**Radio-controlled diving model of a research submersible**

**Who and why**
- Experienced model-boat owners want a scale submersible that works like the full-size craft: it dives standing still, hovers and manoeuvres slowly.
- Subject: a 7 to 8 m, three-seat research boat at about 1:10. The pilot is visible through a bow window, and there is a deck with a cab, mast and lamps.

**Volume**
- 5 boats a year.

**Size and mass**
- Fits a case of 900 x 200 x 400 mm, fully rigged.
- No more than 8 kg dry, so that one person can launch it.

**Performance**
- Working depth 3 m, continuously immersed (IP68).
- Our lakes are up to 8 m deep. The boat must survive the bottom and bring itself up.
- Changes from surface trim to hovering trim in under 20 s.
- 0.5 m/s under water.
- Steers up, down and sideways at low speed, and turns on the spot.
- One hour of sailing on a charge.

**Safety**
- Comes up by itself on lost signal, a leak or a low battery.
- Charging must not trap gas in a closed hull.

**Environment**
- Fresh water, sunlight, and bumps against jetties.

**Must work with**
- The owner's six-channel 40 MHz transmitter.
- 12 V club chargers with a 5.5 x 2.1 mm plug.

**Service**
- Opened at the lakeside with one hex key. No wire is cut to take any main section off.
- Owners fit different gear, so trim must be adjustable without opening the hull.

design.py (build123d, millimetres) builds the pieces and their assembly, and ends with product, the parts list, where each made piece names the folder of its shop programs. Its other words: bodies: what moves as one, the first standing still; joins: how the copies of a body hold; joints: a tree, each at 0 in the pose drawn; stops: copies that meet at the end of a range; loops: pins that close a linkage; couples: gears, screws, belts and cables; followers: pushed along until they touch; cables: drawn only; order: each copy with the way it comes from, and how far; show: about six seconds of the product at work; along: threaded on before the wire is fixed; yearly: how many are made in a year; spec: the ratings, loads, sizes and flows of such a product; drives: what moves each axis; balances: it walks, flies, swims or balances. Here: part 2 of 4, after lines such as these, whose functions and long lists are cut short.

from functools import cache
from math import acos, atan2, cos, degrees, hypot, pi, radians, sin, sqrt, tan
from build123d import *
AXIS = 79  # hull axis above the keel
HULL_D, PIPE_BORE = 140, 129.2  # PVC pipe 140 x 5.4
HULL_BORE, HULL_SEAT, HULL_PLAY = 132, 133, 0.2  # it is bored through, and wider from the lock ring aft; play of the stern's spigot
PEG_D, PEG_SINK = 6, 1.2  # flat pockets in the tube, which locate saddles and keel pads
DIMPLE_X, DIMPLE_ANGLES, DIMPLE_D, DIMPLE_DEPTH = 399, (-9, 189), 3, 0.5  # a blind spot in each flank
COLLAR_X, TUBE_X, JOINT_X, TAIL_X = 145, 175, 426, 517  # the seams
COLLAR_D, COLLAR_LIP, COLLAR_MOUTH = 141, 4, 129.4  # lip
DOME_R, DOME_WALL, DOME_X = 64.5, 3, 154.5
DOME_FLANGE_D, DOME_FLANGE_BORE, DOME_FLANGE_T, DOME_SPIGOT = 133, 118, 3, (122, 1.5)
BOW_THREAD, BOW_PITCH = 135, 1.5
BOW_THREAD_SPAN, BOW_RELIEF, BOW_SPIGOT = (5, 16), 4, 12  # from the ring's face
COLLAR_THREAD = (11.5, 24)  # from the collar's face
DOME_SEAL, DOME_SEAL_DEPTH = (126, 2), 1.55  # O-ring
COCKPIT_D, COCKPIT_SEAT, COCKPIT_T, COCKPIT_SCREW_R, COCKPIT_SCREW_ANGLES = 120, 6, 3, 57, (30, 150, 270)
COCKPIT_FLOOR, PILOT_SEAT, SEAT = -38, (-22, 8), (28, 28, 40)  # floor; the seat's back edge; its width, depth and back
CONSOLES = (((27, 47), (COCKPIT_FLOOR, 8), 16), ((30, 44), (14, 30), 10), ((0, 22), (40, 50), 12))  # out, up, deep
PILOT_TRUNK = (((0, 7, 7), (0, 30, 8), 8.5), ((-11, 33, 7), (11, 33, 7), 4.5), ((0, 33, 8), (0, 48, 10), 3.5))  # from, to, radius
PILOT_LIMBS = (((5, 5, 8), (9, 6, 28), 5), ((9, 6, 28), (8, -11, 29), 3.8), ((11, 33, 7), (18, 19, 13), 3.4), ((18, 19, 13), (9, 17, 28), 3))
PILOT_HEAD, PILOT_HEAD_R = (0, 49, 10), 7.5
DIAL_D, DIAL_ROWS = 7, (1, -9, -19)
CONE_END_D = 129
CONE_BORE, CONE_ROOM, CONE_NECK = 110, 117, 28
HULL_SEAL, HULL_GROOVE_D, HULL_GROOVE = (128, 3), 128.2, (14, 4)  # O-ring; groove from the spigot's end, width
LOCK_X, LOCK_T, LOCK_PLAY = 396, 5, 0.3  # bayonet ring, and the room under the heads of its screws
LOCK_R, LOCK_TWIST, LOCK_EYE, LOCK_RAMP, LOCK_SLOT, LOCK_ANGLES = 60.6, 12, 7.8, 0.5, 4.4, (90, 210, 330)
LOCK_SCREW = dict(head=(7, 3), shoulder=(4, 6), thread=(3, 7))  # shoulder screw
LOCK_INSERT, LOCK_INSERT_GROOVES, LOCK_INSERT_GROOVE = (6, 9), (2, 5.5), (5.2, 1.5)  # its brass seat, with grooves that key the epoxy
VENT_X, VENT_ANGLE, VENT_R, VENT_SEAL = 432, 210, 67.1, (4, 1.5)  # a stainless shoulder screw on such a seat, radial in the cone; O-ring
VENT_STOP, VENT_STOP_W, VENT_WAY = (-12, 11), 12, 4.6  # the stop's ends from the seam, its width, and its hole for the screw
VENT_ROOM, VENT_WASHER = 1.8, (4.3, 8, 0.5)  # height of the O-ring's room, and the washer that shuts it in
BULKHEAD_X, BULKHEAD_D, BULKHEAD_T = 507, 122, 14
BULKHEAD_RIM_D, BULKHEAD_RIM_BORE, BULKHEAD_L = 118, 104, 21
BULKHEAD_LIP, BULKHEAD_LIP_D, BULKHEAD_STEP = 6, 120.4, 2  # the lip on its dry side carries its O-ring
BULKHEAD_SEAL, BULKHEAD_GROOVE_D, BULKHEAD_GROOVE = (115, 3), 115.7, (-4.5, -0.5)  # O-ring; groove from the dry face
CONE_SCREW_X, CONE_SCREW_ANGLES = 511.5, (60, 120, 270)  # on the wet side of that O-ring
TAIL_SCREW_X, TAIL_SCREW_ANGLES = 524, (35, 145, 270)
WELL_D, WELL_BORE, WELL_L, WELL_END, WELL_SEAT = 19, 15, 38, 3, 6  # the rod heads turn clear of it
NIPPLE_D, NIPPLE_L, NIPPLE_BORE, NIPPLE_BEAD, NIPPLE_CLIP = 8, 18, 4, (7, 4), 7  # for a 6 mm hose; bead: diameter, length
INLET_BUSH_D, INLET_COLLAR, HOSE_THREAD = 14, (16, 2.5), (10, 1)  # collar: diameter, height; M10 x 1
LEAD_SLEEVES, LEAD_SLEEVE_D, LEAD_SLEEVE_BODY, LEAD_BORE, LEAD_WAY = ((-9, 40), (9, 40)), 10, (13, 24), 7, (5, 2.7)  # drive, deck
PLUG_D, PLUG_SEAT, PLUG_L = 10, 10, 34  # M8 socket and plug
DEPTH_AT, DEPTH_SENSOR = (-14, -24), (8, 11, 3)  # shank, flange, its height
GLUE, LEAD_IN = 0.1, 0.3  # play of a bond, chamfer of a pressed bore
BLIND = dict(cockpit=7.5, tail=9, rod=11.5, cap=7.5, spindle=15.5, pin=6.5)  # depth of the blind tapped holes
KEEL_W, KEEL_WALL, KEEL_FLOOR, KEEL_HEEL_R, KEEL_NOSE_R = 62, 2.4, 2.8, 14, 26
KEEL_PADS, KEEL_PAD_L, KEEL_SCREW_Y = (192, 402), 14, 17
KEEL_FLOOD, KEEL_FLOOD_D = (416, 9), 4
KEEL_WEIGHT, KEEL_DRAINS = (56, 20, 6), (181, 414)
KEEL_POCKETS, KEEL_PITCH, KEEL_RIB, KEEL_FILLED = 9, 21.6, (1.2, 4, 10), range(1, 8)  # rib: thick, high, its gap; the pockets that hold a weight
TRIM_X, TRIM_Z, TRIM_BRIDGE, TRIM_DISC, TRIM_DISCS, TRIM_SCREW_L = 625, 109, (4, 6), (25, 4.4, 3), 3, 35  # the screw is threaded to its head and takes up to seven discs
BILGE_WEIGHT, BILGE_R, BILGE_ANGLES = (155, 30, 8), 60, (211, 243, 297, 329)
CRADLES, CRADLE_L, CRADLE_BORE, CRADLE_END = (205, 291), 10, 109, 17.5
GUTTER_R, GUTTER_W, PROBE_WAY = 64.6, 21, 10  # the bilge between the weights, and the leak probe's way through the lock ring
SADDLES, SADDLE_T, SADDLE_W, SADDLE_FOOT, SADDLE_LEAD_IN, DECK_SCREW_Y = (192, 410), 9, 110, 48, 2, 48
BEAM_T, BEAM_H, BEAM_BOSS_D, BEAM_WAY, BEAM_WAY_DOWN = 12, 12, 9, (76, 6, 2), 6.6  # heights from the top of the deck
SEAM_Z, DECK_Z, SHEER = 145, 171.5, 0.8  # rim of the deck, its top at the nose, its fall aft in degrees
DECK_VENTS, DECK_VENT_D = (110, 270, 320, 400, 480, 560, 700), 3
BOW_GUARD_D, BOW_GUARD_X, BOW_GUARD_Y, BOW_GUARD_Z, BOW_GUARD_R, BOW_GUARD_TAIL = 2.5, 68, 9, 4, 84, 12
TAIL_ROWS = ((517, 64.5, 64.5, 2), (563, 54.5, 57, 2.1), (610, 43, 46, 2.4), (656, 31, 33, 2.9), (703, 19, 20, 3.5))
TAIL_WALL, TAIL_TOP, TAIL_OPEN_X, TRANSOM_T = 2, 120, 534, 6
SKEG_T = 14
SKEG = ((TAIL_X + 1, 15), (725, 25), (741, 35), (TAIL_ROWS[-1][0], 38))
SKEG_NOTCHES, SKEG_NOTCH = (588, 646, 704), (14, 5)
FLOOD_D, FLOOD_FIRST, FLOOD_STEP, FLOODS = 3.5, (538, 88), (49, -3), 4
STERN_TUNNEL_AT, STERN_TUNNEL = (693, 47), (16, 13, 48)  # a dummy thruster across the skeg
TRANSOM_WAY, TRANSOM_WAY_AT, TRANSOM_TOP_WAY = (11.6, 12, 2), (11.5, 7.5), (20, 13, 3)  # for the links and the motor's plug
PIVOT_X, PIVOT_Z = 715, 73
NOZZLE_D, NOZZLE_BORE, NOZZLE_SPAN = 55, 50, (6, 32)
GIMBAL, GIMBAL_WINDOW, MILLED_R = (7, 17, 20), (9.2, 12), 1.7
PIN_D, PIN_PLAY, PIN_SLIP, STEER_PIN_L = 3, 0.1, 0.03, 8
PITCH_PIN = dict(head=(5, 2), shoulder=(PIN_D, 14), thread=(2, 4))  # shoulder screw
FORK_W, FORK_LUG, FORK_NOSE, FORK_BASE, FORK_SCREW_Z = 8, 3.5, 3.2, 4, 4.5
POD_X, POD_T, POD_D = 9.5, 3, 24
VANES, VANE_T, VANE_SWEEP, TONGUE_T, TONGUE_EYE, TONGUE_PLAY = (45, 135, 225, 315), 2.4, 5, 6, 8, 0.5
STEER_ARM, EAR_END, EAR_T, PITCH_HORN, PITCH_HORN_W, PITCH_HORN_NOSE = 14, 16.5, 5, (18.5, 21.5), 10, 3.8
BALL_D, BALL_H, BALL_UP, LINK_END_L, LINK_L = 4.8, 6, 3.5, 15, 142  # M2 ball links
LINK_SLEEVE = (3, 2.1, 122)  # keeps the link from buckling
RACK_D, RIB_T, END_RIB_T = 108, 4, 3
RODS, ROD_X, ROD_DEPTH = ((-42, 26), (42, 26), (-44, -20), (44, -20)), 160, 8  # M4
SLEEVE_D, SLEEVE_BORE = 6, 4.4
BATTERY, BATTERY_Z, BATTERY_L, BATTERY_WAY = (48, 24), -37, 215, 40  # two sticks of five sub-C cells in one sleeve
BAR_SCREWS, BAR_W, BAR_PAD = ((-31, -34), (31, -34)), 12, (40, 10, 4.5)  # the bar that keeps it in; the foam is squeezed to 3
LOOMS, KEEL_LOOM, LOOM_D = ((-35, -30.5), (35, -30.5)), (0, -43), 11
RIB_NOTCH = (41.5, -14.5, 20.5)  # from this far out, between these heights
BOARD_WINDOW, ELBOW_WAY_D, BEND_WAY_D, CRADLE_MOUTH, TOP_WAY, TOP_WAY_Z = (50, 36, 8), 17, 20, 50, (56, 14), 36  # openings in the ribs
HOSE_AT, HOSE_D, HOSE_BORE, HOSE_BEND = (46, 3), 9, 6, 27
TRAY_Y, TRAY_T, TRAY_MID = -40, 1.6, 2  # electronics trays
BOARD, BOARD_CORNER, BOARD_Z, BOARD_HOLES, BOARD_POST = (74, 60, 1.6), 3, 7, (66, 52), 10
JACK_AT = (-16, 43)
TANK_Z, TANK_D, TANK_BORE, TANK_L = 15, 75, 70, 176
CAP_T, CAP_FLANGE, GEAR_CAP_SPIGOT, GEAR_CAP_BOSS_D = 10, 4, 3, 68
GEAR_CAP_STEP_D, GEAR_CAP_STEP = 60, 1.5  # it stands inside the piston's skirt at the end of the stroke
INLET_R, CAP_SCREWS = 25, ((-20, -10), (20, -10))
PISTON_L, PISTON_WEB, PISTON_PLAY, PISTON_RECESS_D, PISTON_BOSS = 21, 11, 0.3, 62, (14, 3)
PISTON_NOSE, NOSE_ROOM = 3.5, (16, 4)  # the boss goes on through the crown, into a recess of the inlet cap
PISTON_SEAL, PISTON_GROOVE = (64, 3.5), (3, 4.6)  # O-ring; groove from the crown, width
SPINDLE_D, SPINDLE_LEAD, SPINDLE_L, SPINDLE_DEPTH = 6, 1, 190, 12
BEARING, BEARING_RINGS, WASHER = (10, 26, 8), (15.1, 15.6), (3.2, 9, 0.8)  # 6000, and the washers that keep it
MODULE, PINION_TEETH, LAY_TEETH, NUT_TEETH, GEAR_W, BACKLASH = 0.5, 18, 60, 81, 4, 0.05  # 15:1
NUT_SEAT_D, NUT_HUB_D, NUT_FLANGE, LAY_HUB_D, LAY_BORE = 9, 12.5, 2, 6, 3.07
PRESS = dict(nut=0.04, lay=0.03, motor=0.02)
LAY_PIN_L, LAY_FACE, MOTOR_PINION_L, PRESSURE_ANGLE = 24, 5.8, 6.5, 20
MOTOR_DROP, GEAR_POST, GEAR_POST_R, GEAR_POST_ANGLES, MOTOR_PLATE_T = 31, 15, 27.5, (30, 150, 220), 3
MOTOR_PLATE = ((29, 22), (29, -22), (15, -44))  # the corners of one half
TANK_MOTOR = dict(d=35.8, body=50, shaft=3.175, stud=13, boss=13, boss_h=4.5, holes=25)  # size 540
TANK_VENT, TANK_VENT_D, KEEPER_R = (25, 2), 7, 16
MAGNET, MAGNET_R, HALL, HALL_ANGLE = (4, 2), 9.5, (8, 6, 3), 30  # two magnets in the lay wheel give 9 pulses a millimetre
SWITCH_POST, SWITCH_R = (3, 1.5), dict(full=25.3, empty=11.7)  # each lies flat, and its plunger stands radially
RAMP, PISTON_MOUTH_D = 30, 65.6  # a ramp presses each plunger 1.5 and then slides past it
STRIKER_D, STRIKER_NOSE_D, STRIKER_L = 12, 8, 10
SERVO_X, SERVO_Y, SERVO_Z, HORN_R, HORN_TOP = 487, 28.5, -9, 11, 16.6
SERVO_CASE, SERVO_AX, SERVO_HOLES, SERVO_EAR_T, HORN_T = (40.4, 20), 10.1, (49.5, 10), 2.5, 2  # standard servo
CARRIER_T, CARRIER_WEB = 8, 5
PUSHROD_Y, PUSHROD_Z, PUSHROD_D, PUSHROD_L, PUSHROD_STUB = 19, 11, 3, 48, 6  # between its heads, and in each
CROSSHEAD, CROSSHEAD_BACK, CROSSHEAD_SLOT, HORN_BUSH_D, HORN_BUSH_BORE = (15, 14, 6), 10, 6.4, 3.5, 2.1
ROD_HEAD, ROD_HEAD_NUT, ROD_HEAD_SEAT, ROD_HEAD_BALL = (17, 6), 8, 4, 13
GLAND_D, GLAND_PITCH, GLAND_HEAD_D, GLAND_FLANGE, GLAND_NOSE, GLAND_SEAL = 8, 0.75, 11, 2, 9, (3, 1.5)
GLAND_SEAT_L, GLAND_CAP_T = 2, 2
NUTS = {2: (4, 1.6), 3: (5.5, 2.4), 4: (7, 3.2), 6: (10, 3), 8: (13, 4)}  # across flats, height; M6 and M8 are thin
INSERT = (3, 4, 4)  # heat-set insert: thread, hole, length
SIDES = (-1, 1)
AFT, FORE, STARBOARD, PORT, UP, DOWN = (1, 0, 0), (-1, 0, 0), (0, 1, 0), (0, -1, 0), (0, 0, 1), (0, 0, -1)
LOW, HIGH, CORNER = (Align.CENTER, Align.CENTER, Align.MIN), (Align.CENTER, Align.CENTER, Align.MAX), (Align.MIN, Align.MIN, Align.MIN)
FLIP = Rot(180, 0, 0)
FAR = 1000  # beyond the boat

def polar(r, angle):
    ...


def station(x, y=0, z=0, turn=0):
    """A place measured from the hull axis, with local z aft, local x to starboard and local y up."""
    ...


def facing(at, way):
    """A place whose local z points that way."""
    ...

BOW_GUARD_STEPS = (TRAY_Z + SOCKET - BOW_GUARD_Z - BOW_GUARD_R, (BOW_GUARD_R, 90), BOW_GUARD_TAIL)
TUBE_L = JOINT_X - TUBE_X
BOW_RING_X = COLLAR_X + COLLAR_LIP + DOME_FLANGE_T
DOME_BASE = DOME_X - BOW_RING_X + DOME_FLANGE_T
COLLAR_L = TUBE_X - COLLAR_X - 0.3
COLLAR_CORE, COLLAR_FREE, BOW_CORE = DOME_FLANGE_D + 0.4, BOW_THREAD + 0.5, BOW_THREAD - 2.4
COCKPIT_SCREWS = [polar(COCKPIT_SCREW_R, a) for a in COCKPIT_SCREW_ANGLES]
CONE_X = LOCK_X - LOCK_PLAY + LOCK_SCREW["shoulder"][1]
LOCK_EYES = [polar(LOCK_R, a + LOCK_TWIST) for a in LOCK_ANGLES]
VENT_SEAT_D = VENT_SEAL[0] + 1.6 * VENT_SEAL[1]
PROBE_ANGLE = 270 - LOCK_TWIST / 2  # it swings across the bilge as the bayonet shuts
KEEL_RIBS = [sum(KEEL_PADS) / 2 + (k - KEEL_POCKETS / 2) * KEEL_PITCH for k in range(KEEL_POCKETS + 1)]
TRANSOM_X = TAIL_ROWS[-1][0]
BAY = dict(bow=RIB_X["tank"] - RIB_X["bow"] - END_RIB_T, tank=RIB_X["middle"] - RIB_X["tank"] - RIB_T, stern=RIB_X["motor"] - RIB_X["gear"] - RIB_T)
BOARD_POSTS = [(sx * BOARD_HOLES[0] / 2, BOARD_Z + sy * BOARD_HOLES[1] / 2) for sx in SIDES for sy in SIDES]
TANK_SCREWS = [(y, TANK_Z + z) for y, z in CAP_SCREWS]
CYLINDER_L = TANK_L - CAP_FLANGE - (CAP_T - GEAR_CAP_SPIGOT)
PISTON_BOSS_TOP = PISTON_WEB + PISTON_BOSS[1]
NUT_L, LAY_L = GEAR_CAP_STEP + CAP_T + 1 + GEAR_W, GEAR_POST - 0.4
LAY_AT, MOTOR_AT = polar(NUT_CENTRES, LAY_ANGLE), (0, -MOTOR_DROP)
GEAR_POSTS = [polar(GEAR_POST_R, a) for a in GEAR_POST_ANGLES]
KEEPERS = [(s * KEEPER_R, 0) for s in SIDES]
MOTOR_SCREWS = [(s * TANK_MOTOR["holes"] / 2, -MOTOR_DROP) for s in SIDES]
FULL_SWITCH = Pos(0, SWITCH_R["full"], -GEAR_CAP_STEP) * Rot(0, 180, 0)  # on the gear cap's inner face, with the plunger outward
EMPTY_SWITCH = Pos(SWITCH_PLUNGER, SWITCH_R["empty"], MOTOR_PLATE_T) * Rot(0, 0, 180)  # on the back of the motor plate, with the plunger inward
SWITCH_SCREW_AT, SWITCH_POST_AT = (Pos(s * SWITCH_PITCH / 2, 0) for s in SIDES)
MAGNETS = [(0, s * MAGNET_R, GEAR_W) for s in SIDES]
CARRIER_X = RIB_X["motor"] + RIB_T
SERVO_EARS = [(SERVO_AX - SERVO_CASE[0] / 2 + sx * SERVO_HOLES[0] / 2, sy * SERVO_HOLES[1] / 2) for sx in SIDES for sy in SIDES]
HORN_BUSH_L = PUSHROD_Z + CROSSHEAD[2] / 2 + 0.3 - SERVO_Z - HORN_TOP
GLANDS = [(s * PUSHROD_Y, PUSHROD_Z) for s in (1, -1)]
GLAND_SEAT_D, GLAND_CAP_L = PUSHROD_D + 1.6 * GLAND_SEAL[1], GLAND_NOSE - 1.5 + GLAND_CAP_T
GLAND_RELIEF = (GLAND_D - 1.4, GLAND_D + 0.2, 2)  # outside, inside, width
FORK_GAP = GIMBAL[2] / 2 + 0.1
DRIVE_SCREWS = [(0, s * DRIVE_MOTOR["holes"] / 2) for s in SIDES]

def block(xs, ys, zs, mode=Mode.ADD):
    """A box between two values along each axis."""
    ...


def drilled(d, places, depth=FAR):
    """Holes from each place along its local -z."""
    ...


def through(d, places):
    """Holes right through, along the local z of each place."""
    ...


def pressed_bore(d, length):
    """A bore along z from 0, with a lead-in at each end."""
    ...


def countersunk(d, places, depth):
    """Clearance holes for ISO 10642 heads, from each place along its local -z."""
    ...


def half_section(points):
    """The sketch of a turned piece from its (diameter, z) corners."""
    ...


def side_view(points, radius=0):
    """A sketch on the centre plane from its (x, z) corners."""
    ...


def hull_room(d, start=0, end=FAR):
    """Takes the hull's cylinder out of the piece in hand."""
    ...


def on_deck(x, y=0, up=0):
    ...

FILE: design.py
# Keel and tail

def make_keel():
    half, top, (thick, high, gap) = KEEL_W / 2, AXIS - HULL_D / 4, KEEL_RIB
    with BuildPart() as keel:
        for wall, floor, mode in ((0, 0, Mode.ADD), (KEEL_WALL, KEEL_FLOOR, Mode.SUBTRACT)):
            with BuildSketch(Plane.XZ) as side:
                with Locations((TUBE_X + wall, floor)):
                    Rectangle(JOINT_X - 0.5 - TUBE_X - 2 * wall, top, align=(Align.MIN, Align.MIN))
                fillet(side.vertices().group_by(Axis.X)[-1].sort_by(Axis.Y)[0], KEEL_HEEL_R - wall)
            extrude(amount=half - wall, both=True, mode=mode)
        for x in KEEL_RIBS:  # pockets for the weights by which the boat is trimmed
            for s in SIDES:
                block((x - thick / 2, x + thick / 2), (s * gap / 2, s * (half - KEEL_WALL)), (KEEL_FLOOR, KEEL_FLOOR + high))
        hull_room(HULL_D)
        through(KEEL_FLOOD_D, [facing((KEEL_FLOOD[0], 0, KEEL_FLOOD[1]), STARBOARD)])
        countersunk(3, [Pos(x, s * KEEL_SCREW_Y) * FLIP for x in KEEL_PADS for s in SIDES], KEEL_FLOOR)
        through(DECK_VENT_D, [(x, 0) for x in KEEL_DRAINS])
    return keel.part


def make_keel_nose():
    """Bonded to the keel; it takes the lower guards."""
    with BuildPart() as nose:
        with BuildSketch() as plan:
            with Locations((COLLAR_X, 0)):
                Rectangle(TUBE_X - COLLAR_X, KEEL_W, align=(Align.MIN, Align.CENTER))
            fillet(plan.vertices().group_by(Axis.X)[0], KEEL_NOSE_R)
        extrude(amount=AXIS - HULL_D / 4)
        chamfer(nose.faces().sort_by(Axis.X)[-1].edges().filter_by(Axis.Z), 0.6)
        hull_room(COLLAR_D + 0.6)
        end = BOW_GUARD_X + BOW_GUARD_R + BOW_GUARD_STEPS[-1]
        drilled(BOW_GUARD_D + 0.3, [facing((end, s * BOW_GUARD_Y, BOW_GUARD_Z), AFT) for s in SIDES])
    return nose.part


def peg(x, way):
    """On the piece in hand; it stands in a pocket on top of the tube (way 1) or under it (-1)."""
    with Locations(facing((x, 0, AXIS + way * (HULL_D / 2 - PEG_SINK + GLUE)), (0, 0, way))):
        Cylinder(PEG_D / 2 - GLUE, 2 * PEG_SINK, align=LOW)


def make_keel_pad():
    """Bonded under the tube."""
    with BuildPart() as pad:
        block((0, KEEL_PAD_L), (KEEL_WALL + 0.3 - KEEL_W / 2, KEEL_W / 2 - KEEL_WALL - 0.3), (KEEL_FLOOR, AXIS - HULL_D / 4))
        hull_room(HULL_D)
        peg(KEEL_PAD_L / 2, -1)
        drilled(INSERT[1], [Pos(KEEL_PAD_L / 2, s * KEEL_SCREW_Y, KEEL_FLOOR) * FLIP for s in SIDES], INSERT[2] + 2)
    return pad.part


def saddle(x):
    """Bonded on the tube; a beam of the deck is screwed to it."""
    with BuildPart() as part:
        block((x - SADDLE_T / 2, x + SADDLE_T / 2), (-SADDLE_W / 2, SADDLE_W / 2), (AXIS + SADDLE_FOOT, DECK_Z))
        split(bisect_by=Plane(on_deck(0, 0, -BEAM_H)), keep=Keep.BOTTOM)
        chamfer([e for e in part.faces().sort_by(Axis.Z)[-1].edges() if e.length < SADDLE_W / 2], SADDLE_LEAD_IN)
        hull_room(HULL_D)
        peg(x, 1)
        drilled(INSERT[1], [on_deck(x, s * DECK_SCREW_Y, -BEAM_H) for s in SIDES], INSERT[2] + 2)
    return part.part


def make_fore_saddle():
    return saddle(SADDLES[0])


def make_aft_saddle():
    return saddle(SADDLES[1])


def tail_body(wall=0):
    with BuildPart() as body:
        for x, half, below, full in TAIL_ROWS:
            with BuildSketch(Plane.YZ.offset(x)):
                with BuildLine():
                    over = [(w * (half - wall) / (abs(w) ** full + h**full) ** (1 / full), AXIS + h * (CONE_END_D / 2 - wall) / (abs(w) ** full + h**full) ** (1 / full)) for w, h in (polar(1, a) for a in range(0, 180, 15))]
                    under = [(w * (half - wall), AXIS + h * (below - wall)) for w, h in (polar(1, a) for a in range(180, 360, 15))]
                    Spline(*over[6:], *under, *over[:6], periodic=True)
                make_face()
        loft()
    return body.part


def tail_screw(angle):
    return station(TAIL_SCREW_X, turn=angle) * Pos(BULKHEAD_RIM_D / 2 + 3.4, 0, 0) * Rot(0, 90, 0)


def make_tail():
    """The free-flooding tail with its skeg and transom; it is open on top, under the deck."""
    socket_end = BULKHEAD_X + BULKHEAD_L
    across = lambda x, z: facing((x, 0, z), STARBOARD)
    (x0, z0), (x1, z1) = SKEG[:2]
    with BuildPart() as room:
        add(tail_body(TAIL_WALL))
        block((socket_end, TRANSOM_X - TRANSOM_T), (-FAR, FAR), (0, FAR), Mode.INTERSECT)
        block((TRIM_X, TRIM_X + TRIM_BRIDGE[0]), (-FAR, FAR), (TRIM_Z - TRIM_BRIDGE[1], FAR), Mode.SUBTRACT)  # bridge for the trim discs
    with BuildPart() as tail:
        add(tail_body())
        extrude(side_view([*SKEG, (TRANSOM_X, AXIS), (x0, AXIS)]), SKEG_T / 2, both=True)
        add(room.part, mode=Mode.SUBTRACT)
        hull_room(BULKHEAD_RIM_D + 0.4, TAIL_X, socket_end + 0.5)
        block((TAIL_OPEN_X, FAR), (-FAR, FAR), (TAIL_TOP, FAR), Mode.SUBTRACT)
        drilled(4.5, [facing((TRIM_X + TRIM_BRIDGE[0], 0, TRIM_Z), AFT)], TRIM_BRIDGE[0])
        through(STERN_TUNNEL[0] + 3 * GLUE, [across(*STERN_TUNNEL_AT)])
        through(FLOOD_D, [across(FLOOD_FIRST[0] + k * FLOOD_STEP[0], FLOOD_FIRST[1] + k * FLOOD_STEP[1]) for k in range(FLOODS)])
        for x in SKEG_NOTCHES:
            block((x - SKEG_NOTCH[0] / 2, x + SKEG_NOTCH[0] / 2), (-SKEG_T, SKEG_T), (0, z0 + (z1 - z0) * (x - x0) / (x1 - x0) + SKEG_NOTCH[1]), Mode.SUBTRACT)
        with BuildSketch(Plane.YZ.offset(TRANSOM_X)):
            with Locations(*[(s * TRANSOM_WAY_AT[0], PIVOT_Z + TRANSOM_WAY_AT[1]) for s in SIDES]):
                RectangleRounded(*TRANSOM_WAY)
            with Locations((0, PIVOT_Z + PITCH_HORN[1] + BALL_UP)):
                RectangleRounded(*TRANSOM_TOP_WAY)
        extrude(amount=-TRANSOM_T - 1, mode=Mode.SUBTRACT)
        drilled(INSERT[1], [facing((TRANSOM_X, 0, PIVOT_Z + s * FORK_SCREW_Z), AFT) for s in SIDES], TRANSOM_T)
        countersunk(3, [tail_screw(a) for a in TAIL_SCREW_ANGLES], 5)
        drilled(5, [(socket_end + 10, 0, AXIS)])  # drain
    return tail.part


def make_stern_tunnel():
    d, bore, length = STERN_TUNNEL
    with BuildPart() as tube:
        Cylinder(d / 2, length, align=LOW)
        through(bore, [(0, 0)])
    return tube.part


def make_trim_disc():
    """Each one that is added or taken off pitches the dived boat by about 2 degrees."""
    d, bore, thick = TRIM_DISC
    with BuildPart() as disc:
        Cylinder(d / 2, thick, align=LOW)
        through(bore, [(0, 0)])
    return disc.part


# Pressure hull

def radial(angle, r, z):
    """A place on a round piece, looking outward."""
    return Rot(0, 0, angle) * Pos(r, 0, z) * Rot(0, 90, 0)


def make_hull_tube():
    """No hole goes through its wall. The lock ring stops on the step in its bore."""
    step = LOCK_X - TUBE_X
    with BuildPart() as tube:
        revolve(half_section([
            (HULL_BORE + 1, 0), (HULL_D - 1, 0), (HULL_D, 0.5), (HULL_D, TUBE_L - 0.4), (HULL_D - 0.8, TUBE_L),
            (HULL_SEAT + 1.8, TUBE_L), (HULL_SEAT, TUBE_L - 2.5), (HULL_SEAT, step), (HULL_BORE, step), (HULL_BORE, 0.5)]))  # 20 degree lead-in for the O-ring
        drilled(PEG_D, [radial(a, HULL_D / 2, x - TUBE_X) for a, stations in ((90, SADDLES), (270, KEEL_PADS)) for x in stations], PEG_SINK)
        drilled(DIMPLE_D, [radial(a, HULL_D / 2, DIMPLE_X - TUBE_X) for a in DIMPLE_ANGLES], DIMPLE_DEPTH)
    return tube.part


def make_bow_ring():
    """Bonded in the tube; it seats the dome and the cockpit, and guides the rack's front rib."""
    shoulder, (start, end) = TUBE_X - BOW_RING_X, BOW_THREAD_SPAN
    length, core, spigot, bore = shoulder + BOW_SPIGOT, BOW_CORE, HULL_BORE - GLUE, RACK_D + 0.6
    with BuildPart() as ring:
        revolve(half_section([
            (COCKPIT_D, 0), (DOME_SEAL[0], 0), (DOME_SEAL[0], DOME_SEAL_DEPTH), (core, DOME_SEAL_DEPTH), (core, start - 1.2), (BOW_THREAD, start),
            (BOW_THREAD, end), (core, end), (core, end + BOW_RELIEF), (BOW_THREAD, end + BOW_RELIEF), (BOW_THREAD, shoulder),
            (spigot, shoulder), (spigot, length - 1), (spigot - 1, length), (bore + 12, length), (bore, length - 14), (bore, COCKPIT_SEAT), (COCKPIT_D, COCKPIT_SEAT)]))
        drilled(2, [Pos(*p, COCKPIT_SEAT) * FLIP for p in COCKPIT_SCREWS], BLIND["cockpit"])
    return ring.part


def make_collar():
    """It screws on the bow ring and presses the dome's flange on its O-ring."""
    core, free, (start, end) = COLLAR_CORE, COLLAR_FREE, COLLAR_THREAD
    with BuildPart() as collar:
        revolve(half_section([
            (COLLAR_MOUTH, 0), (COLLAR_D - 3, 0), (COLLAR_D, 1.5), (COLLAR_D, COLLAR_L - 0.5), (COLLAR_D - 1, COLLAR_L), (free, COLLAR_L), (free, end),
            (BOW_THREAD, end), (BOW_THREAD, start), (free, start), (free, start - BOW_RELIEF), (core, start - BOW_RELIEF), (core, COLLAR_LIP), (COLLAR_MOUTH, COLLAR_LIP)]))
    return collar.part


def make_dome():
    """Its centre is the origin, and it looks along +z."""
    with BuildPart() as dome:
        Sphere(DOME_R)
        Sphere(DOME_R - DOME_WALL, mode=Mode.SUBTRACT)
        split(bisect_by=Plane.XY.offset(DOME_BASE + GLUE))
    return dome.part


def make_dome_flange():
    """The dome is cemented on it, round the spigot; its turned face on z = 0 lies on the O-ring."""
    spigot, top = DOME_SPIGOT[0], DOME_FLANGE_T + DOME_SPIGOT[1]
    with BuildPart() as flange:
        revolve(half_section([
            (DOME_FLANGE_BORE, 0), (DOME_FLANGE_D, 0), (DOME_FLANGE_D, DOME_FLANGE_T), (spigot, DOME_FLANGE_T), (spigot, top - LEAD_IN),
            (spigot - 2 * LEAD_IN, top), (DOME_FLANGE_BORE, top)]))
    return flange.part


def make_cockpit():
    """The wall behind the dome, with floor, seat and consoles; z looks forward from its back, and y up."""
    (seat_w, seat_l, back), (side, _, side_deep) = SEAT, CONSOLES[0]
    floor_w = 0.75 * COCKPIT_D
    with BuildPart() as cockpit:
        block((-floor_w / 2, floor_w / 2), (COCKPIT_FLOOR - COCKPIT_T, COCKPIT_FLOOR), (0, FAR))
        for (inner, outer), heights, deep in CONSOLES:
            for s in SIDES:
                block((s * inner, s * outer), heights, (0, deep))
        with Locations((0, 0, COCKPIT_T)):
            Sphere(DOME_R - DOME_WALL - 4, mode=Mode.INTERSECT)
        Cylinder(COCKPIT_D / 2 - 0.3, COCKPIT_T, align=LOW)
        block((-seat_w / 2, seat_w / 2), (COCKPIT_FLOOR, PILOT_SEAT[0]), (0, seat_l))
        block((-seat_w / 2, seat_w / 2), (PILOT_SEAT[0], PILOT_SEAT[0] + back), (0, PILOT_SEAT[1]))
        drilled(DIAL_D, [(s * sum(side) / 2, y, side_deep) for s in SIDES for y in DIAL_ROWS], 1.5)
        through(2.4, COCKPIT_SCREWS)
    return cockpit.part


def make_pilot():
    """The seated figure, from the back edge of his seat; z looks forward, and y up."""
    limbs = [((s * a[0], *a[1:]), (s * b[0], *b[1:]), r) for s in SIDES for a, b, r in PILOT_LIMBS]
    with BuildPart() as pilot:
        for a, b, r in (*PILOT_TRUNK, *limbs):
            with Locations(facing(a, Vector(b) - Vector(a))):
                Cylinder(r, (Vector(b) - Vector(a)).length, align=LOW)
            with Locations(b):
                Sphere(r + 0.4)
        with Locations(PILOT_HEAD):
            Sphere(PILOT_HEAD_R)
        block((-FAR, FAR), (-FAR, FAR), (-FAR, 0), Mode.SUBTRACT)
        block((-FAR, FAR), (-FAR, 0), (-FAR, SEAT[1] - PILOT_SEAT[1] + 0.5), Mode.SUBTRACT)
    return pilot.part


def lock_ring_plan():
    with BuildSketch() as plan:
        Circle((HULL_SEAT - GLUE) / 2)
        Circle(CONE_BORE / 2, mode=Mode.SUBTRACT)
        with Locations(Rot(0, 0, PROBE_ANGLE + LOCK_TWIST)):
            RectangleRounded(GUTTER_R, PROBE_WAY, 2, align=(Align.MIN, Align.CENTER), mode=Mode.SUBTRACT)
        for a in LOCK_ANGLES:
            SlotArc(CenterArc((0, 0), LOCK_R, a, LOCK_TWIST, mode=Mode.PRIVATE), LOCK_SLOT, mode=Mode.SUBTRACT)
        with Locations(*LOCK_EYES):
            Circle(LOCK_EYE / 2, mode=Mode.SUBTRACT)
    return plan.sketch


def make_lock_ring():
    """Solvent-welded in the tube. The cone's shoulder screws lock in its keyholes, whose countersinks lead the heads in and up on the ledges."""
    with BuildPart() as ring:
        extrude(lock_ring_plan(), LOCK_T)
        with Locations(*[place for p in LOCK_EYES for place in (Pos(*p, LOCK_T), Pos(*p) * FLIP)]):
            Cone(LOCK_EYE / 2 - LOCK_RAMP, LOCK_EYE / 2 + LOCK_RAMP, 2 * LOCK_RAMP, align=HIGH, mode=Mode.SUBTRACT)
    return ring.part


def make_lock_insert():
    """Set in the cone with epoxy; a shoulder screw is tightened on its face, z = 0."""
    (hole, length), (neck, width), bore = LOCK_INSERT, LOCK_INSERT_GROOVE, LOCK_SCREW["thread"][0]
    d = hole - GLUE
    grooves = [corner for z in LOCK_INSERT_GROOVES for corner in ((d, z), (neck, z), (neck, z + width), (d, z + width))]
    with BuildPart() as insert:
        revolve(half_section([(bore, 0), (d, 0), *grooves, (d, length - LEAD_IN), (d - 2 * LEAD_IN, length), (bore, length)]))
    return insert.part


def cone_screw(angle):
    r = (CONE_END_D + (HULL_D - CONE_END_D) * (TAIL_X - CONE_SCREW_X) / (TAIL_X - JOINT_X)) / 2
    return radial(angle, r, CONE_SCREW_X - CONE_X)


def vent_hole():
    """The face of the insert that takes the vent screw, looking outward."""
    return radial(VENT_ANGLE, VENT_R, VENT_X - CONE_X)


def make_vent_stop():
    """Bonded on the tube, it reaches over the stern cone; while the vent screw stands in it, the bayonet cannot turn."""
    (start, end), over, outside = VENT_STOP, HULL_D + 0.6, HULL_D + 5.8
    with BuildPart() as stop:
        revolve(half_section([(HULL_D, start), (outside, start), (outside, end), (over, end), (over, -0.5), (HULL_D, -0.5)]))
        block((0, FAR), (-VENT_STOP_W / 2, VENT_STOP_W / 2), (-FAR, FAR), Mode.INTERSECT)
        through(VENT_WAY, [radial(0, HULL_D / 2, VENT_X - JOINT_X)])
    return stop.part


def make_stern_cone():
    """Three screws hold it on the bulkhead; it slides off over the rack and lays the servos bare."""
    spigot, (groove, width), mouth, sealed = HULL_SEAT - HULL_PLAY, HULL_GROOVE, BULKHEAD_D + GLUE, BULKHEAD_LIP_D + GLUE
    shoulder, face, length = JOINT_X - CONE_X, BULKHEAD_X - CONE_X, TAIL_X - CONE_X
    with BuildPart() as cone:
        revolve(half_section([
            (CONE_BORE + 1, 0), (spigot - 1.5, 0), (spigot, 2), (spigot, groove), (HULL_GROOVE_D, groove), (HULL_GROOVE_D, groove + width), (spigot, groove + width),
            (spigot, shoulder), (HULL_D - 0.8, shoulder), (HULL_D, shoulder + 0.4), (CONE_END_D, length), (mouth + 1, length), (mouth, length - 0.5),
            (mouth, face + BULKHEAD_STEP - 0.2), (sealed, face - 0.4), (sealed, face - BULKHEAD_LIP), (CONE_ROOM, face - BULKHEAD_LIP),
            (CONE_ROOM, CONE_NECK + 4), (CONE_BORE, CONE_NECK), (CONE_BORE, 0.5)]))
        drilled(LOCK_INSERT[0], [Pos(*polar(LOCK_R, a)) * FLIP for a in LOCK_ANGLES], LOCK_INSERT[1])
        countersunk(3, [cone_screw(a) for a in CONE_SCREW_ANGLES], 6)
        drilled(LOCK_INSERT[0], [vent_hole()], HULL_D / 4)  # the vent, right through the wall
        drilled(VENT_SEAT_D, [vent_hole() * Pos(0, 0, 5)], 5)  # seat of its O-ring
        drilled(VENT_WASHER[1] + GLUE, [vent_hole() * Pos(0, 0, 5)], 5 - VENT_ROOM)  # step for the washer
    return cone.part


def make_bulkhead():
    """It closes the stern cone and carries the rack; every lead and rod leaves the hull through it."""
    step, lip, (low, high) = TAIL_X - BULKHEAD_X, BULKHEAD_LIP_D, BULKHEAD_GROOVE
    with BuildPart() as bulkhead:
        revolve(half_section([
            (0, 0), (CONE_BORE, 0), (CONE_BORE, -BULKHEAD_LIP), (lip - 0.6, -BULKHEAD_LIP), (lip, 0.3 - BULKHEAD_LIP), (lip, low), (BULKHEAD_GROOVE_D, low),
            (BULKHEAD_GROOVE_D, high), (lip, high), (lip, BULKHEAD_STEP - 0.8), (BULKHEAD_D, BULKHEAD_STEP), (BULKHEAD_D, step), (BULKHEAD_RIM_D, step),
            (BULKHEAD_RIM_D, BULKHEAD_L - 1), (BULKHEAD_RIM_D - 2, BULKHEAD_L), (BULKHEAD_RIM_BORE, BULKHEAD_L), (BULKHEAD_RIM_BORE, BULKHEAD_T), (0, BULKHEAD_T)]))
        through(WELL_BORE, [(0, TANK_Z)])
        drilled(WELL_D, [(0, TANK_Z, BULKHEAD_T)], WELL_SEAT)
        through(GLAND_D + GLUE, GLANDS)
        through(LEAD_SLEEVE_D + GLUE, LEAD_SLEEVES)
        through(NIPPLE_D + GLUE, [HOSE_AT])
        through(DEPTH_SENSOR[0] + GLUE, [DEPTH_AT])
        drilled(4, [Pos(*p) * FLIP for p in RODS], BLIND["rod"])
        drilled(3, [radial(a, BULKHEAD_D / 2, CONE_SCREW_X - BULKHEAD_X) for a in CONE_SCREW_ANGLES], BLIND["tail"])
        drilled(3, [radial(a, BULKHEAD_RIM_D / 2, TAIL_SCREW_X - BULKHEAD_X) for a in TAIL_SCREW_ANGLES], BLIND["tail"])
    return bulkhead.part


def make_spindle_well():
    """The dry pocket into which the spindle runs as the tank floods."""
    d, floor = WELL_D - GLUE, WELL_L - WELL_END
    with BuildPart() as well:
        revolve(half_section([(WELL_BORE, 0), (d - 0.6, 0), (d, 0.3), (d, WELL_L - 1), (d - 2, WELL_L), (0, WELL_L), (0, floor), (WELL_BORE, floor)]))
    return well.part


def make_gland():
    """The long guide of a pushrod, with the O-ring's seat in its nose; the flange bears on z = 0."""
    bore, end, (neck, _, relief) = PUSHROD_D + PIN_PLAY, GLAND_FLANGE + GLAND_NOSE, GLAND_RELIEF
    with BuildPart() as gland:
        revolve(half_section([
            (bore, -BULKHEAD_T), (GLAND_D - 1, -BULKHEAD_T), (GLAND_D, 0.5 - BULKHEAD_T), (GLAND_D, 0), (GLAND_HEAD_D, 0), (GLAND_HEAD_D, GLAND_FLANGE),
            (neck, GLAND_FLANGE), (neck, GLAND_FLANGE + relief), (GLAND_D, GLAND_FLANGE + relief), (GLAND_D, end - 0.5), (GLAND_D - 1, end),
            (GLAND_SEAT_D, end), (GLAND_SEAT_D, end - GLAND_SEAT_L), (bore, end - GLAND_SEAT_L)]))
    return gland.part


def make_gland_cap():
    """M8 x 0.75; it bears on the gland's nose at z = 0."""
    low, bore, (_, free, relief) = GLAND_CAP_T - GLAND_CAP_L, PUSHROD_D + 3 * PIN_PLAY, GLAND_RELIEF
    with BuildPart() as cap:
        revolve(half_section([
            (GLAND_D, low), (GLAND_HEAD_D - 0.6, low), (GLAND_HEAD_D, low + 0.3), (GLAND_HEAD_D, GLAND_CAP_T - 0.5), (GLAND_HEAD_D - 1, GLAND_CAP_T),
            (bore, GLAND_CAP_T), (bore, 0), (free, 0), (free, -relief), (GLAND_D, -relief)]))
    return cap.part


def make_lead_sleeve():
    """It holds a socket out under the tail's opening, and the socket's wires are potted in it; its shoulder bears on z = 0."""
    (body, top), seat = LEAD_SLEEVE_BODY, PLUG_D + GLUE
    with BuildPart() as sleeve:
        revolve(half_section([
            (LEAD_BORE, -BULKHEAD_T), (LEAD_SLEEVE_D - 1, -BULKHEAD_T), (LEAD_SLEEVE_D, 0.5 - BULKHEAD_T), (LEAD_SLEEVE_D, 0), (body, 0), (body, top),
            (seat + 2 * LEAD_IN, top), (seat, top - LEAD_IN), (seat, top - PLUG_SEAT), (LEAD_BORE, top - PLUG_SEAT)]))
    return sleeve.part


def make_hose_nipple():
    """The tank's way to the water; the flange bears on z = 0."""
    (bead, bead_l), nose = NIPPLE_BEAD, -BULKHEAD_T - NIPPLE_L
    with BuildPart() as nipple:
        revolve(half_section([
            (NIPPLE_BORE, nose), (HOSE_BORE - 0.5, nose), (bead, nose + bead_l - 1), (bead, nose + bead_l), (HOSE_BORE, nose + bead_l), (HOSE_BORE, -BULKHEAD_T),
            (NIPPLE_D, -BULKHEAD_T), (NIPPLE_D, 0), (GLAND_HEAD_D, 0), (GLAND_HEAD_D, GLAND_FLANGE), (NIPPLE_BORE, GLAND_FLANGE)]))
    return nipple.part


def make_keel_weight():
    """It lies in a pocket of the keel, under the tube; these are added, taken out and shifted when the boat is trimmed."""
    with BuildPart() as weight:
        Box(*KEEL_WEIGHT)
    return weight.part


def make_bilge_weight():
    with BuildPart() as weight:
        Box(*BILGE_WEIGHT)
    return weight.part


def make_weight_cradle():
    """Bonded in the bottom of the tube; the fixed weights slide through it up to the bow ring, and leave the bilge free."""
    _, width, thick = BILGE_WEIGHT
    with BuildPart() as cradle:
        with BuildSketch():
            Circle(HULL_BORE / 2 - GLUE)
            Circle(CRADLE_BORE / 2, mode=Mode.SUBTRACT)
            Polygon((0, 0), *[polar(FAR, a) for a in (BILGE_ANGLES[0] - CRADLE_END, 270, BILGE_ANGLES[-1] + CRADLE_END)], align=None, mode=Mode.INTERSECT)
            for a in BILGE_ANGLES:
                with Locations(Location(polar(BILGE_R - thick / 2, a), a)):
                    Rectangle(HULL_D, width + 0.4, align=(Align.MIN, Align.CENTER), mode=Mode.SUBTRACT)
            with BuildSketch(mode=Mode.SUBTRACT):
                Circle(GUTTER_R)
                Rectangle(GUTTER_W, FAR, mode=Mode.INTERSECT)
        extrude(amount=CRADLE_L)
    return cradle.part


# Rack

def rib_blank(notched=True):
    """What all ribs share: the rim and the holes for rods; if notched, also the holes for looms, and a notch each side for the hose and the leads."""
    inner, low, high = RIB_NOTCH
    with BuildSketch() as rib:
        Circle(RACK_D / 2)
        with Locations(*RODS):
            Circle(2.1, mode=Mode.SUBTRACT)
        if notched:
            with Locations(*LOOMS):
                Circle(LOOM_D / 2, mode=Mode.SUBTRACT)
            with Locations(*[(s * (inner + 15), (low + high) / 2) for s in SIDES]):
                RectangleRounded(30, high - low, 3, mode=Mode.SUBTRACT)
    return rib.sketch


def battery_way():
    with BuildSketch() as way:
        with Locations((0, BATTERY_Z)):
            SlotOverall(BATTERY[0] + 0.6, BATTERY[1] + 0.6)
    return way.sketch

def make_bow_rib():
    """It carries the control board and the charging socket; the battery is drawn out through it."""
    with BuildPart() as rib:
        with BuildSketch():
            add(rib_blank(notched=False))
            add(battery_way(), mode=Mode.SUBTRACT)
            with Locations((0, BOARD_Z)):
                RectangleRounded(*BOARD_WINDOW, mode=Mode.SUBTRACT)
                Rectangle(BATTERY_WAY, BOARD_Z - BATTERY_Z, align=(Align.CENTER, Align.MAX), mode=Mode.SUBTRACT)  # for its lead, and a finger at the plug
        extrude(amount=END_RIB_T)
        through(3.4, [*BOARD_POSTS, *BAR_SCREWS])
        through(8.2, [JACK_AT])
    return rib.part


def make_battery_bar():
    with BuildPart() as bar:
        with BuildSketch():
            with Locations((0, BAR_SCREWS[1][1])):
                SlotCenterToCenter(2 * BAR_SCREWS[1][0], BAR_W)
        extrude(amount=END_RIB_T)
        through(3.4, BAR_SCREWS)
    return bar.part


def make_tank_rib():
    """The tank's front cap is screwed to it."""
    with BuildPart() as rib:
        with BuildSketch():
            add(rib_blank())
            add(battery_way(), mode=Mode.SUBTRACT)
            with Locations((0, TANK_Z + INLET_R)):
                Circle(ELBOW_WAY_D / 2, mode=Mode.SUBTRACT)
            with Locations((HOSE_AT[0] - 5, HOSE_AT[1] + 5)):
                Circle(BEND_WAY_D / 2, mode=Mode.SUBTRACT)  # for the bend of the hose
        extrude(amount=RIB_T)
        through(3.4, TANK_SCREWS)
    return rib.part


def make_middle_rib():
    """A cradle for the tank and the battery."""
    with BuildPart() as rib:
        with BuildSketch():
            add(rib_blank())
            add(battery_way(), mode=Mode.SUBTRACT)
            with Locations((0, TANK_Z)):
                Circle(TANK_D / 2 + 0.2, mode=Mode.SUBTRACT)
                Rectangle(CRADLE_MOUTH, FAR, align=(Align.CENTER, Align.MIN), mode=Mode.SUBTRACT)
        extrude(amount=RIB_T)
    return rib.part


def make_gear_rib():
    """It sits on the boss of the tank's gear cap, and takes the piston's thrust."""
    with BuildPart() as rib:
        with BuildSketch():
            add(rib_blank())
            with Locations((0, TANK_Z)):
                Circle(GEAR_CAP_BOSS_D / 2 + 0.1, mode=Mode.SUBTRACT)
        extrude(amount=RIB_T)
    return rib.part


def make_motor_rib():
    """It steadies the tank's motor, and keeps the gear end from turning."""
    with BuildPart() as rib:
        with BuildSketch():
            add(rib_blank())
            with Locations((0, TANK_Z - MOTOR_DROP)):
                Circle(TANK_MOTOR["d"] / 2 + 0.2, mode=Mode.SUBTRACT)
            with Locations((0, TANK_Z)):
                Circle(STRIKER_D / 2 + 1.5, mode=Mode.SUBTRACT)
            with Locations(KEEL_LOOM):
                Circle(LOOM_D / 2, mode=Mode.SUBTRACT)
            with Locations((0, TOP_WAY_Z)):
                SlotOverall(*TOP_WAY, mode=Mode.SUBTRACT)
        extrude(amount=RIB_T)
    return rib.part


def sleeve(length):
    with BuildPart() as tube:
        with BuildSketch():
            Circle(SLEEVE_D / 2)
            Circle(SLEEVE_BORE / 2, mode=Mode.SUBTRACT)
        extrude(amount=length)
    return tube.part


def make_bow_sleeve():
    return sleeve(BAY["bow"])


def make_tank_sleeve():
    return sleeve(BAY["tank"])


def make_stern_sleeve():
    return sleeve(BAY["stern"])


def make_side_tray():
    """It spaces two ribs on the port rods, and carries two modules."""
    rods = [p for p in RODS if p[0] < 0]
    with BuildPart() as tray:
        with BuildSketch():
            with Locations(*rods):
                Circle(3.7)
            with Locations((TRAY_Y, rods[1][1] - 2)):
                Rectangle(TRAY_T, rods[0][1] - rods[1][1] + 3, align=(Align.MIN, Align.MIN))
                Rectangle(3, 5, align=(Align.MAX, Align.MIN))
        extrude(amount=BAY["tank"])
        through(SLEEVE_BORE, rods)
    return tray.part


def make_servo_carrier():
    """It spaces the last rib on the lower rods, and carries both servos; z runs aft from that rib."""
    rods, length = [p for p in RODS if p[1] < 0], BULKHEAD_X - CARRIER_X
    middle, half = SERVO_X - CARRIER_X + SERVO_AX - SERVO_CASE[0] / 2, SERVO_CASE[0] / 2 + 0.3
    inner, outer, under = SERVO_Y - SERVO_CASE[1] / 2, SERVO_Y + SERVO_CASE[1] / 2 + 0.3, SERVO_Z - CARRIER_T
    with BuildPart() as carrier:
        with Locations(*rods):
            Cylinder(CARRIER_T / 2, length, align=LOW)
        block((-outer, outer), (under, SERVO_Z), (middle + half, length))
        for s in SIDES:
            block((s * outer, s * (outer + CARRIER_WEB)), (rods[0][1], SERVO_Z), (0, length))
            block((s * (inner + 1), s * outer), (under, SERVO_Z), (0, middle - half))
        through(SLEEVE_BORE, rods)
        through(2.3, [facing((s * SERVO_Y + y, 0, SERVO_X - CARRIER_X + x), (0, 1, 0)) for s in SIDES for x, y in SERVO_EARS])
    return carrier.part


def make_control_board():
    with BuildPart() as board:
        with BuildSketch():
            RectangleRounded(*BOARD[:2], BOARD_CORNER)
            with GridLocations(*BOARD_HOLES, 2, 2):
                Circle(1.6, mode=Mode.SUBTRACT)
        extrude(amount=BOARD[2])
    return board.part


# Piston tank

def make_tank_cylinder():
    with BuildPart() as cylinder:
        revolve(half_section([(TANK_BORE + 0.6, 0), (TANK_D, 0), (TANK_D, CYLINDER_L), (TANK_BORE + 1.4, CYLINDER_L), (TANK_BORE, CYLINDER_L - 2), (TANK_BORE, 0.3)]))
    return cylinder.part


def make_inlet_cap():
    spigot = TANK_BORE - GLUE
    with BuildPart() as cap:
        revolve(half_section([(0, 0), (TANK_D - 1, 0), (TANK_D, 0.5), (TANK_D, CAP_FLANGE), (spigot, CAP_FLANGE), (spigot, CAP_T - 0.5), (spigot - 1, CAP_T), (0, CAP_T)]))
        drilled(NOSE_ROOM[0], [(0, 0, CAP_T)], NOSE_ROOM[1])
        through(INLET_BUSH_D, [(0, INLET_R)])  # at the top so that the tank bleeds
        drilled(3, [Pos(*p) * FLIP for p in CAP_SCREWS], BLIND["cap"])
    return cap.part


def make_inlet_bush():
    """Bonded in the inlet cap; it takes the elbow's M10 x 1 thread. Its collar bears on z = 0, and holds the hose and its clip clear of the rib."""
    d, bore, (collar, high) = INLET_BUSH_D - GLUE, HOSE_THREAD[0], INLET_COLLAR
    with BuildPart() as bush:
        revolve(half_section([(bore, -high), (collar, -high), (collar, 0), (d, 0), (d, CAP_T - 0.5), (d - 1, CAP_T), (bore, CAP_T)]))
    return bush.part


def make_gear_cap():
    """It holds the nut's bearing and the full switch; the air behind the piston passes through its vent into the hull."""
    spigot, boss, (_, seat, width), inner = TANK_BORE - GLUE, CAP_T - RIB_T, BEARING, -GEAR_CAP_STEP
    with BuildPart() as cap:
        revolve(half_section([
            (seat + 0.6, inner), (GEAR_CAP_STEP_D, inner), (GEAR_CAP_STEP_D, 0), (spigot - 1, 0), (spigot, 0.5), (spigot, GEAR_CAP_SPIGOT),
            (TANK_D, GEAR_CAP_SPIGOT), (TANK_D, boss), (GEAR_CAP_BOSS_D, boss), (GEAR_CAP_BOSS_D, CAP_T - 0.5), (GEAR_CAP_BOSS_D - 1, CAP_T),
            (seat - 2.5, CAP_T), (seat - 2.5, inner + width), (seat, inner + width), (seat, inner + 0.3)]))
        through(3, [*GEAR_POSTS, *KEEPERS, FULL_SWITCH * SWITCH_SCREW_AT])
        through(SWITCH_POST[0] + GLUE, [FULL_SWITCH * SWITCH_POST_AT])
        through(TANK_VENT_D, [TANK_VENT])
        through(PIN_D + PIN_SLIP, [LAY_AT])
    return cap.part


def ramp_length(wide, narrow):
    return (wide - narrow) / 2 / tan(radians(RAMP))


def make_piston():
    """The crown lies on z = 0; its hollow back slides over the full switch, and the ramp in the mouth presses the plunger."""
    d, (groove, width), boss = TANK_BORE - PISTON_PLAY, PISTON_GROOVE, PISTON_BOSS[0]
    with BuildPart() as piston:
        revolve(half_section([
            (0, -PISTON_NOSE), (boss, -PISTON_NOSE), (boss, 0), (d - 1, 0), (d, 1.4), (d, groove), (PISTON_SEAL[0], groove), (PISTON_SEAL[0], groove + width),
            (d, groove + width), (d, PISTON_L - 0.5), (d - 1, PISTON_L), (PISTON_MOUTH_D, PISTON_L), (PISTON_RECESS_D, PISTON_L - ramp_length(PISTON_MOUTH_D, PISTON_RECESS_D)),
            (PISTON_RECESS_D, PISTON_WEB), (boss, PISTON_WEB), (boss, PISTON_BOSS_TOP), (0, PISTON_BOSS_TOP)]))
        drilled(SPINDLE_D, [(0, 0, PISTON_BOSS_TOP)], BLIND["spindle"])
    return piston.part


def make_striker():
    """On the spindle's end; its ramp presses the empty switch, and its chamfer leads it into the well."""
    with BuildPart() as striker:
        revolve(half_section([
            (SPINDLE_D, 0), (STRIKER_NOSE_D, 0), (STRIKER_D, ramp_length(STRIKER_D, STRIKER_NOSE_D)), (STRIKER_D, STRIKER_L - 1), (STRIKER_D - 2, STRIKER_L), (SPINDLE_D, STRIKER_L)]))
    return striker.part


def make_drive_nut():
    """The bearing's front face lies on z = 0; the flange hands the water's thrust to it."""
    bore, _, width = BEARING
    seat = NUT_SEAT_D + PRESS["nut"]
    with BuildPart() as nut:
        revolve(half_section([
            (SPINDLE_D, -NUT_FLANGE), (NUT_HUB_D, -NUT_FLANGE), (NUT_HUB_D, 0), (bore, 0), (bore, width - 0.5), (seat, width - 0.2),
            (seat, NUT_L - 0.6), (seat - 0.6, NUT_L), (SPINDLE_D, NUT_L)]))
    return nut.part


def spur_outline(teeth):
    """Involute teeth, the first on +x."""
    pitch_r = MODULE * teeth / 2
    base_r, tip_r, root_r = pitch_r * cos(radians(PRESSURE_ANGLE)), pitch_r + MODULE, pitch_r - 1.25 * MODULE
    involute = lambda r: tan(acos(min(1, base_r / r))) - acos(min(1, base_r / r))
    half = lambda r: degrees((pi * MODULE / 2 - BACKLASH) / (2 * pitch_r) + involute(pitch_r) - involute(r))
    flank = [(r, half(r)) for r in (root_r, pitch_r - 0.4 * MODULE, pitch_r + 0.3 * MODULE, tip_r)]
    tooth = [(r, -a) for r, a in flank] + flank[::-1]
    with BuildSketch() as outline:
        Polygon(*[polar(r, a + k * 360 / teeth) for k in range(teeth) for r, a in tooth], align=None)
    return outline.sketch


def make_nut_wheel():
    """Pressed on the drive nut until its hub meets the bearing."""
    hub = NUT_L - BEARING[2]
    with BuildPart() as wheel:
        extrude(spur_outline(NUT_TEETH), GEAR_W)
        Cylinder(NUT_HUB_D / 2, hub, align=LOW)
        pressed_bore(NUT_SEAT_D, hub)
    return wheel.part


def make_lay_pinion():
    """It runs on the lay pin, between gear cap and motor plate."""
    with BuildPart() as pinion:
        extrude(spur_outline(PINION_TEETH), LAY_FACE)
        Cylinder((LAY_HUB_D + PRESS["lay"]) / 2, LAY_L, align=LOW)
        chamfer(pinion.faces().sort_by(Axis.Z)[-1].edges(), LEAD_IN)
        pressed_bore(LAY_BORE, LAY_L)
    return pinion.part


def make_lay_wheel():
    with BuildPart() as wheel:
        extrude(spur_outline(LAY_TEETH), GEAR_W)
        pressed_bore(LAY_HUB_D, GEAR_W)
        drilled(MAGNET[0] + GLUE, MAGNETS, MAGNET[1])
    return wheel.part


def make_motor_pinion():
    with BuildPart() as pinion:
        extrude(spur_outline(PINION_TEETH), MOTOR_PINION_L)
        pressed_bore(TANK_MOTOR["shaft"] - PRESS["motor"], MOTOR_PINION_L)
    return pinion.part


def make_motor_plate():
    with BuildPart() as plate:
        with BuildSketch() as outline:
            Polygon(*[(-x, y) for x, y in MOTOR_PLATE], *MOTOR_PLATE[::-1], align=None)
            fillet(outline.vertices(), 4)
        extrude(amount=MOTOR_PLATE_T)
        through(STRIKER_D + 1, [(0, 0)])
        through(TANK_MOTOR["boss"] + PIN_SLIP, [MOTOR_AT])  # the motor's boss and the lay pin fix the mesh
        through(3.4, GEAR_POSTS + MOTOR_SCREWS)
        through(PIN_D + PIN_SLIP, [LAY_AT])
        through(3, [EMPTY_SWITCH * SWITCH_SCREW_AT])
        through(SWITCH_POST[0] + GLUE, [EMPTY_SWITCH * SWITCH_POST_AT])
    return plate.part


# Steering

def make_crosshead():
    """The horn's pin runs in its slot, which lies on x = 0."""
    length, width, high = CROSSHEAD
    with BuildPart() as head:
        with BuildSketch():
            with Locations((CROSSHEAD_BACK - length / 2, 0)):
                RectangleRounded(length, width, 2)
            SlotCenterToCenter(CROSSHEAD_SLOT, HORN_BUSH_D + 0.1, rotation=90, mode=Mode.SUBTRACT)
        extrude(amount=high)
        drilled(PUSHROD_D, [facing((CROSSHEAD_BACK, 0, high / 2), AFT)], CROSSHEAD_BACK)
    return head.part


def make_horn_bush():
    with BuildPart() as bush:
        Cylinder(HORN_BUSH_D / 2, HORN_BUSH_L, align=LOW)
        through(HORN_BUSH_BORE, [(0, 0)])
    return bush.part


def make_pushrod():
    """M3 at both ends; its heads begin on z = 0 and z = PUSHROD_L."""
    with BuildPart() as rod:
        with Locations((0, 0, -PUSHROD_STUB)):
            Cylinder(PUSHROD_D / 2, PUSHROD_L + 2 * PUSHROD_STUB, align=LOW)
        chamfer(rod.edges().filter_by(GeomType.CIRCLE), 0.4)
    return rod.part


def make_rod_head():
    """On the wet end of a pushrod; it is cranked so that the ball lies on the rod's axis, x. y is up."""
    (length, width), sole = ROD_HEAD, -BALL_UP - ROD_HEAD_SEAT
    with BuildPart() as head:
        with BuildSketch() as side:
            Polygon((0, sole), (length, sole), (length, -BALL_UP), (ROD_HEAD_NUT, -BALL_UP), (ROD_HEAD_NUT, width / 2), (0, width / 2), align=None)
            fillet(side.vertices().sort_by_distance((ROD_HEAD_NUT, -BALL_UP))[0], MILLED_R)
        extrude(amount=width / 2, both=True)
        through(2, [facing((ROD_HEAD_BALL, 0, 0), STARBOARD)])
        drilled(PUSHROD_D, [facing((0, 0, 0), FORE)], length)
    return head.part


def make_link_sleeve():
    d, bore, length = LINK_SLEEVE
    with BuildPart() as tube:
        Cylinder(d / 2, length, align=LOW)
        through(bore, [(0, 0)])
    return tube.part


def make_fork():
    """Screwed to the transom; x runs aft and y up from the gimbal's centre."""
    back = TRANSOM_X - PIVOT_X
    with BuildPart() as fork:
        with BuildSketch():
            with Locations((back, 0)):
                Rectangle(FORK_NOSE - back, 2 * (FORK_GAP + FORK_LUG), align=(Align.MIN, Align.CENTER))
            with Locations((back + FORK_BASE, 0)):
                RectangleRounded(30, 2 * FORK_GAP, MILLED_R, align=(Align.MIN, Align.CENTER), mode=Mode.SUBTRACT)
        extrude(amount=FORK_W / 2, both=True)
        through(PIN_D + PIN_PLAY, [facing((0, 0, 0), (0, 1, 0))])
        drilled(3.4, [facing((back + FORK_BASE, s * FORK_SCREW_Z, 0), AFT) for s in SIDES], FORK_BASE)
    return fork.part


def make_gimbal():
    """It steers in the fork, and the nozzle pitches in it; x looks to starboard, y up and z aft."""
    thick, width, high = GIMBAL
    with BuildPart() as gimbal:
        with BuildSketch() as outline:
            Rectangle(width, high)
            Rectangle(EAR_END, EAR_T, align=(Align.MIN, Align.CENTER))
            fillet([v for v in outline.vertices() if abs(v.Y) < high / 4 and v.X < STEER_ARM], MILLED_R)
            RectangleRounded(*GIMBAL_WINDOW, MILLED_R, mode=Mode.SUBTRACT)
        extrude(amount=thick / 2, both=True)
        through(PIN_D + PIN_SLIP, [facing((0, 0, 0), STARBOARD)])
        drilled(PIN_D + PIN_SLIP, [facing((-width / 2, 0, 0), FORE)], width / 2)
        drilled(PITCH_PIN["thread"][0], [facing((GIMBAL_WINDOW[0] / 2, 0, 0), FORE)], BLIND["pin"])
        through(2, [facing((STEER_ARM, 0, 0), (0, 1, 0))])
    return gimbal.part


def make_nozzle():
    """The ring, its vanes, the motor's seat, and the tongue and horn by which it is swung; x looks to starboard, y up and z aft."""
    (mouth, end), seat = NOZZLE_SPAN, POD_X + POD_T
    tongue, horn = GIMBAL_WINDOW[0] - TONGUE_PLAY, PITCH_HORN_W / 2
    with BuildPart() as nozzle:
        with BuildSketch(Plane.XZ):
            with BuildLine():
                outer, inner = NOZZLE_D / 2, NOZZLE_BORE / 2
                ThreePointArc((outer - 2, mouth + 1), (outer - 1, mouth), (outer, mouth + 1))
                ThreePointArc((outer, mouth + 1), (outer - 0.1, (mouth + end) / 2), (inner + 1.2, end))
                Polyline((inner + 1.2, end), (inner, end), (inner, mouth + 8), (outer - 2, mouth + 1))
            make_face()
        revolve()
        with Locations((0, 0, POD_X)):
            Cylinder(POD_D / 2, POD_T, align=LOW)
        for a in VANES:
            with BuildSketch(Plane.XZ.rotated((0, 0, a))):
                Polygon((POD_D / 2 - 1, POD_X), (inner + 1, POD_X), (inner + 1, seat + VANE_SWEEP), (POD_D / 2 + 4, seat + VANE_SWEEP), (POD_D / 2, seat), (POD_D / 2 - 1, seat), align=None)
            extrude(amount=VANE_T / 2, both=True)
        block((-tongue / 2, tongue / 2), (-TONGUE_T / 2, TONGUE_T / 2), (0, POD_X))
        with Locations(facing((0, 0, 0), (1, 0, 0))):
            Cylinder(TONGUE_EYE / 2, tongue)
        block((-horn, horn), (POD_D / 2 - 1, PITCH_HORN[1]), (POD_X, seat))
        block((-horn, horn), (PITCH_HORN[0] - 1.4, PITCH_HORN[1]), (0, seat))
        with Locations(facing((0, PITCH_HORN[1], 0), (0, 1, 0))):
            Cylinder(PITCH_HORN_NOSE, PITCH_HORN[1] - PITCH_HORN[0] + 1.4, align=HIGH)  # round, so that the link swings clear
        with BuildSketch(Plane.XZ.offset(-PITCH_HORN[0])):
            RegularPolygon(NUTS[2][0] / 2 + 0.03, 6, major_radius=False, rotation=90)
        extrude(amount=NUTS[2][1], mode=Mode.SUBTRACT)  # trap for the ball's nut
        drilled(PIN_D + 0.2, [facing((tongue, 0, 0), (1, 0, 0))], 2 * tongue)
        drilled(2.3, [facing((0, PITCH_HORN[1], 0), (0, 1, 0))], PITCH_HORN[1] - PITCH_HORN[0])
        countersunk(2, [Pos(*p, POD_X) * FLIP for p in DRIVE_SCREWS], POD_T)
    return nozzle.part
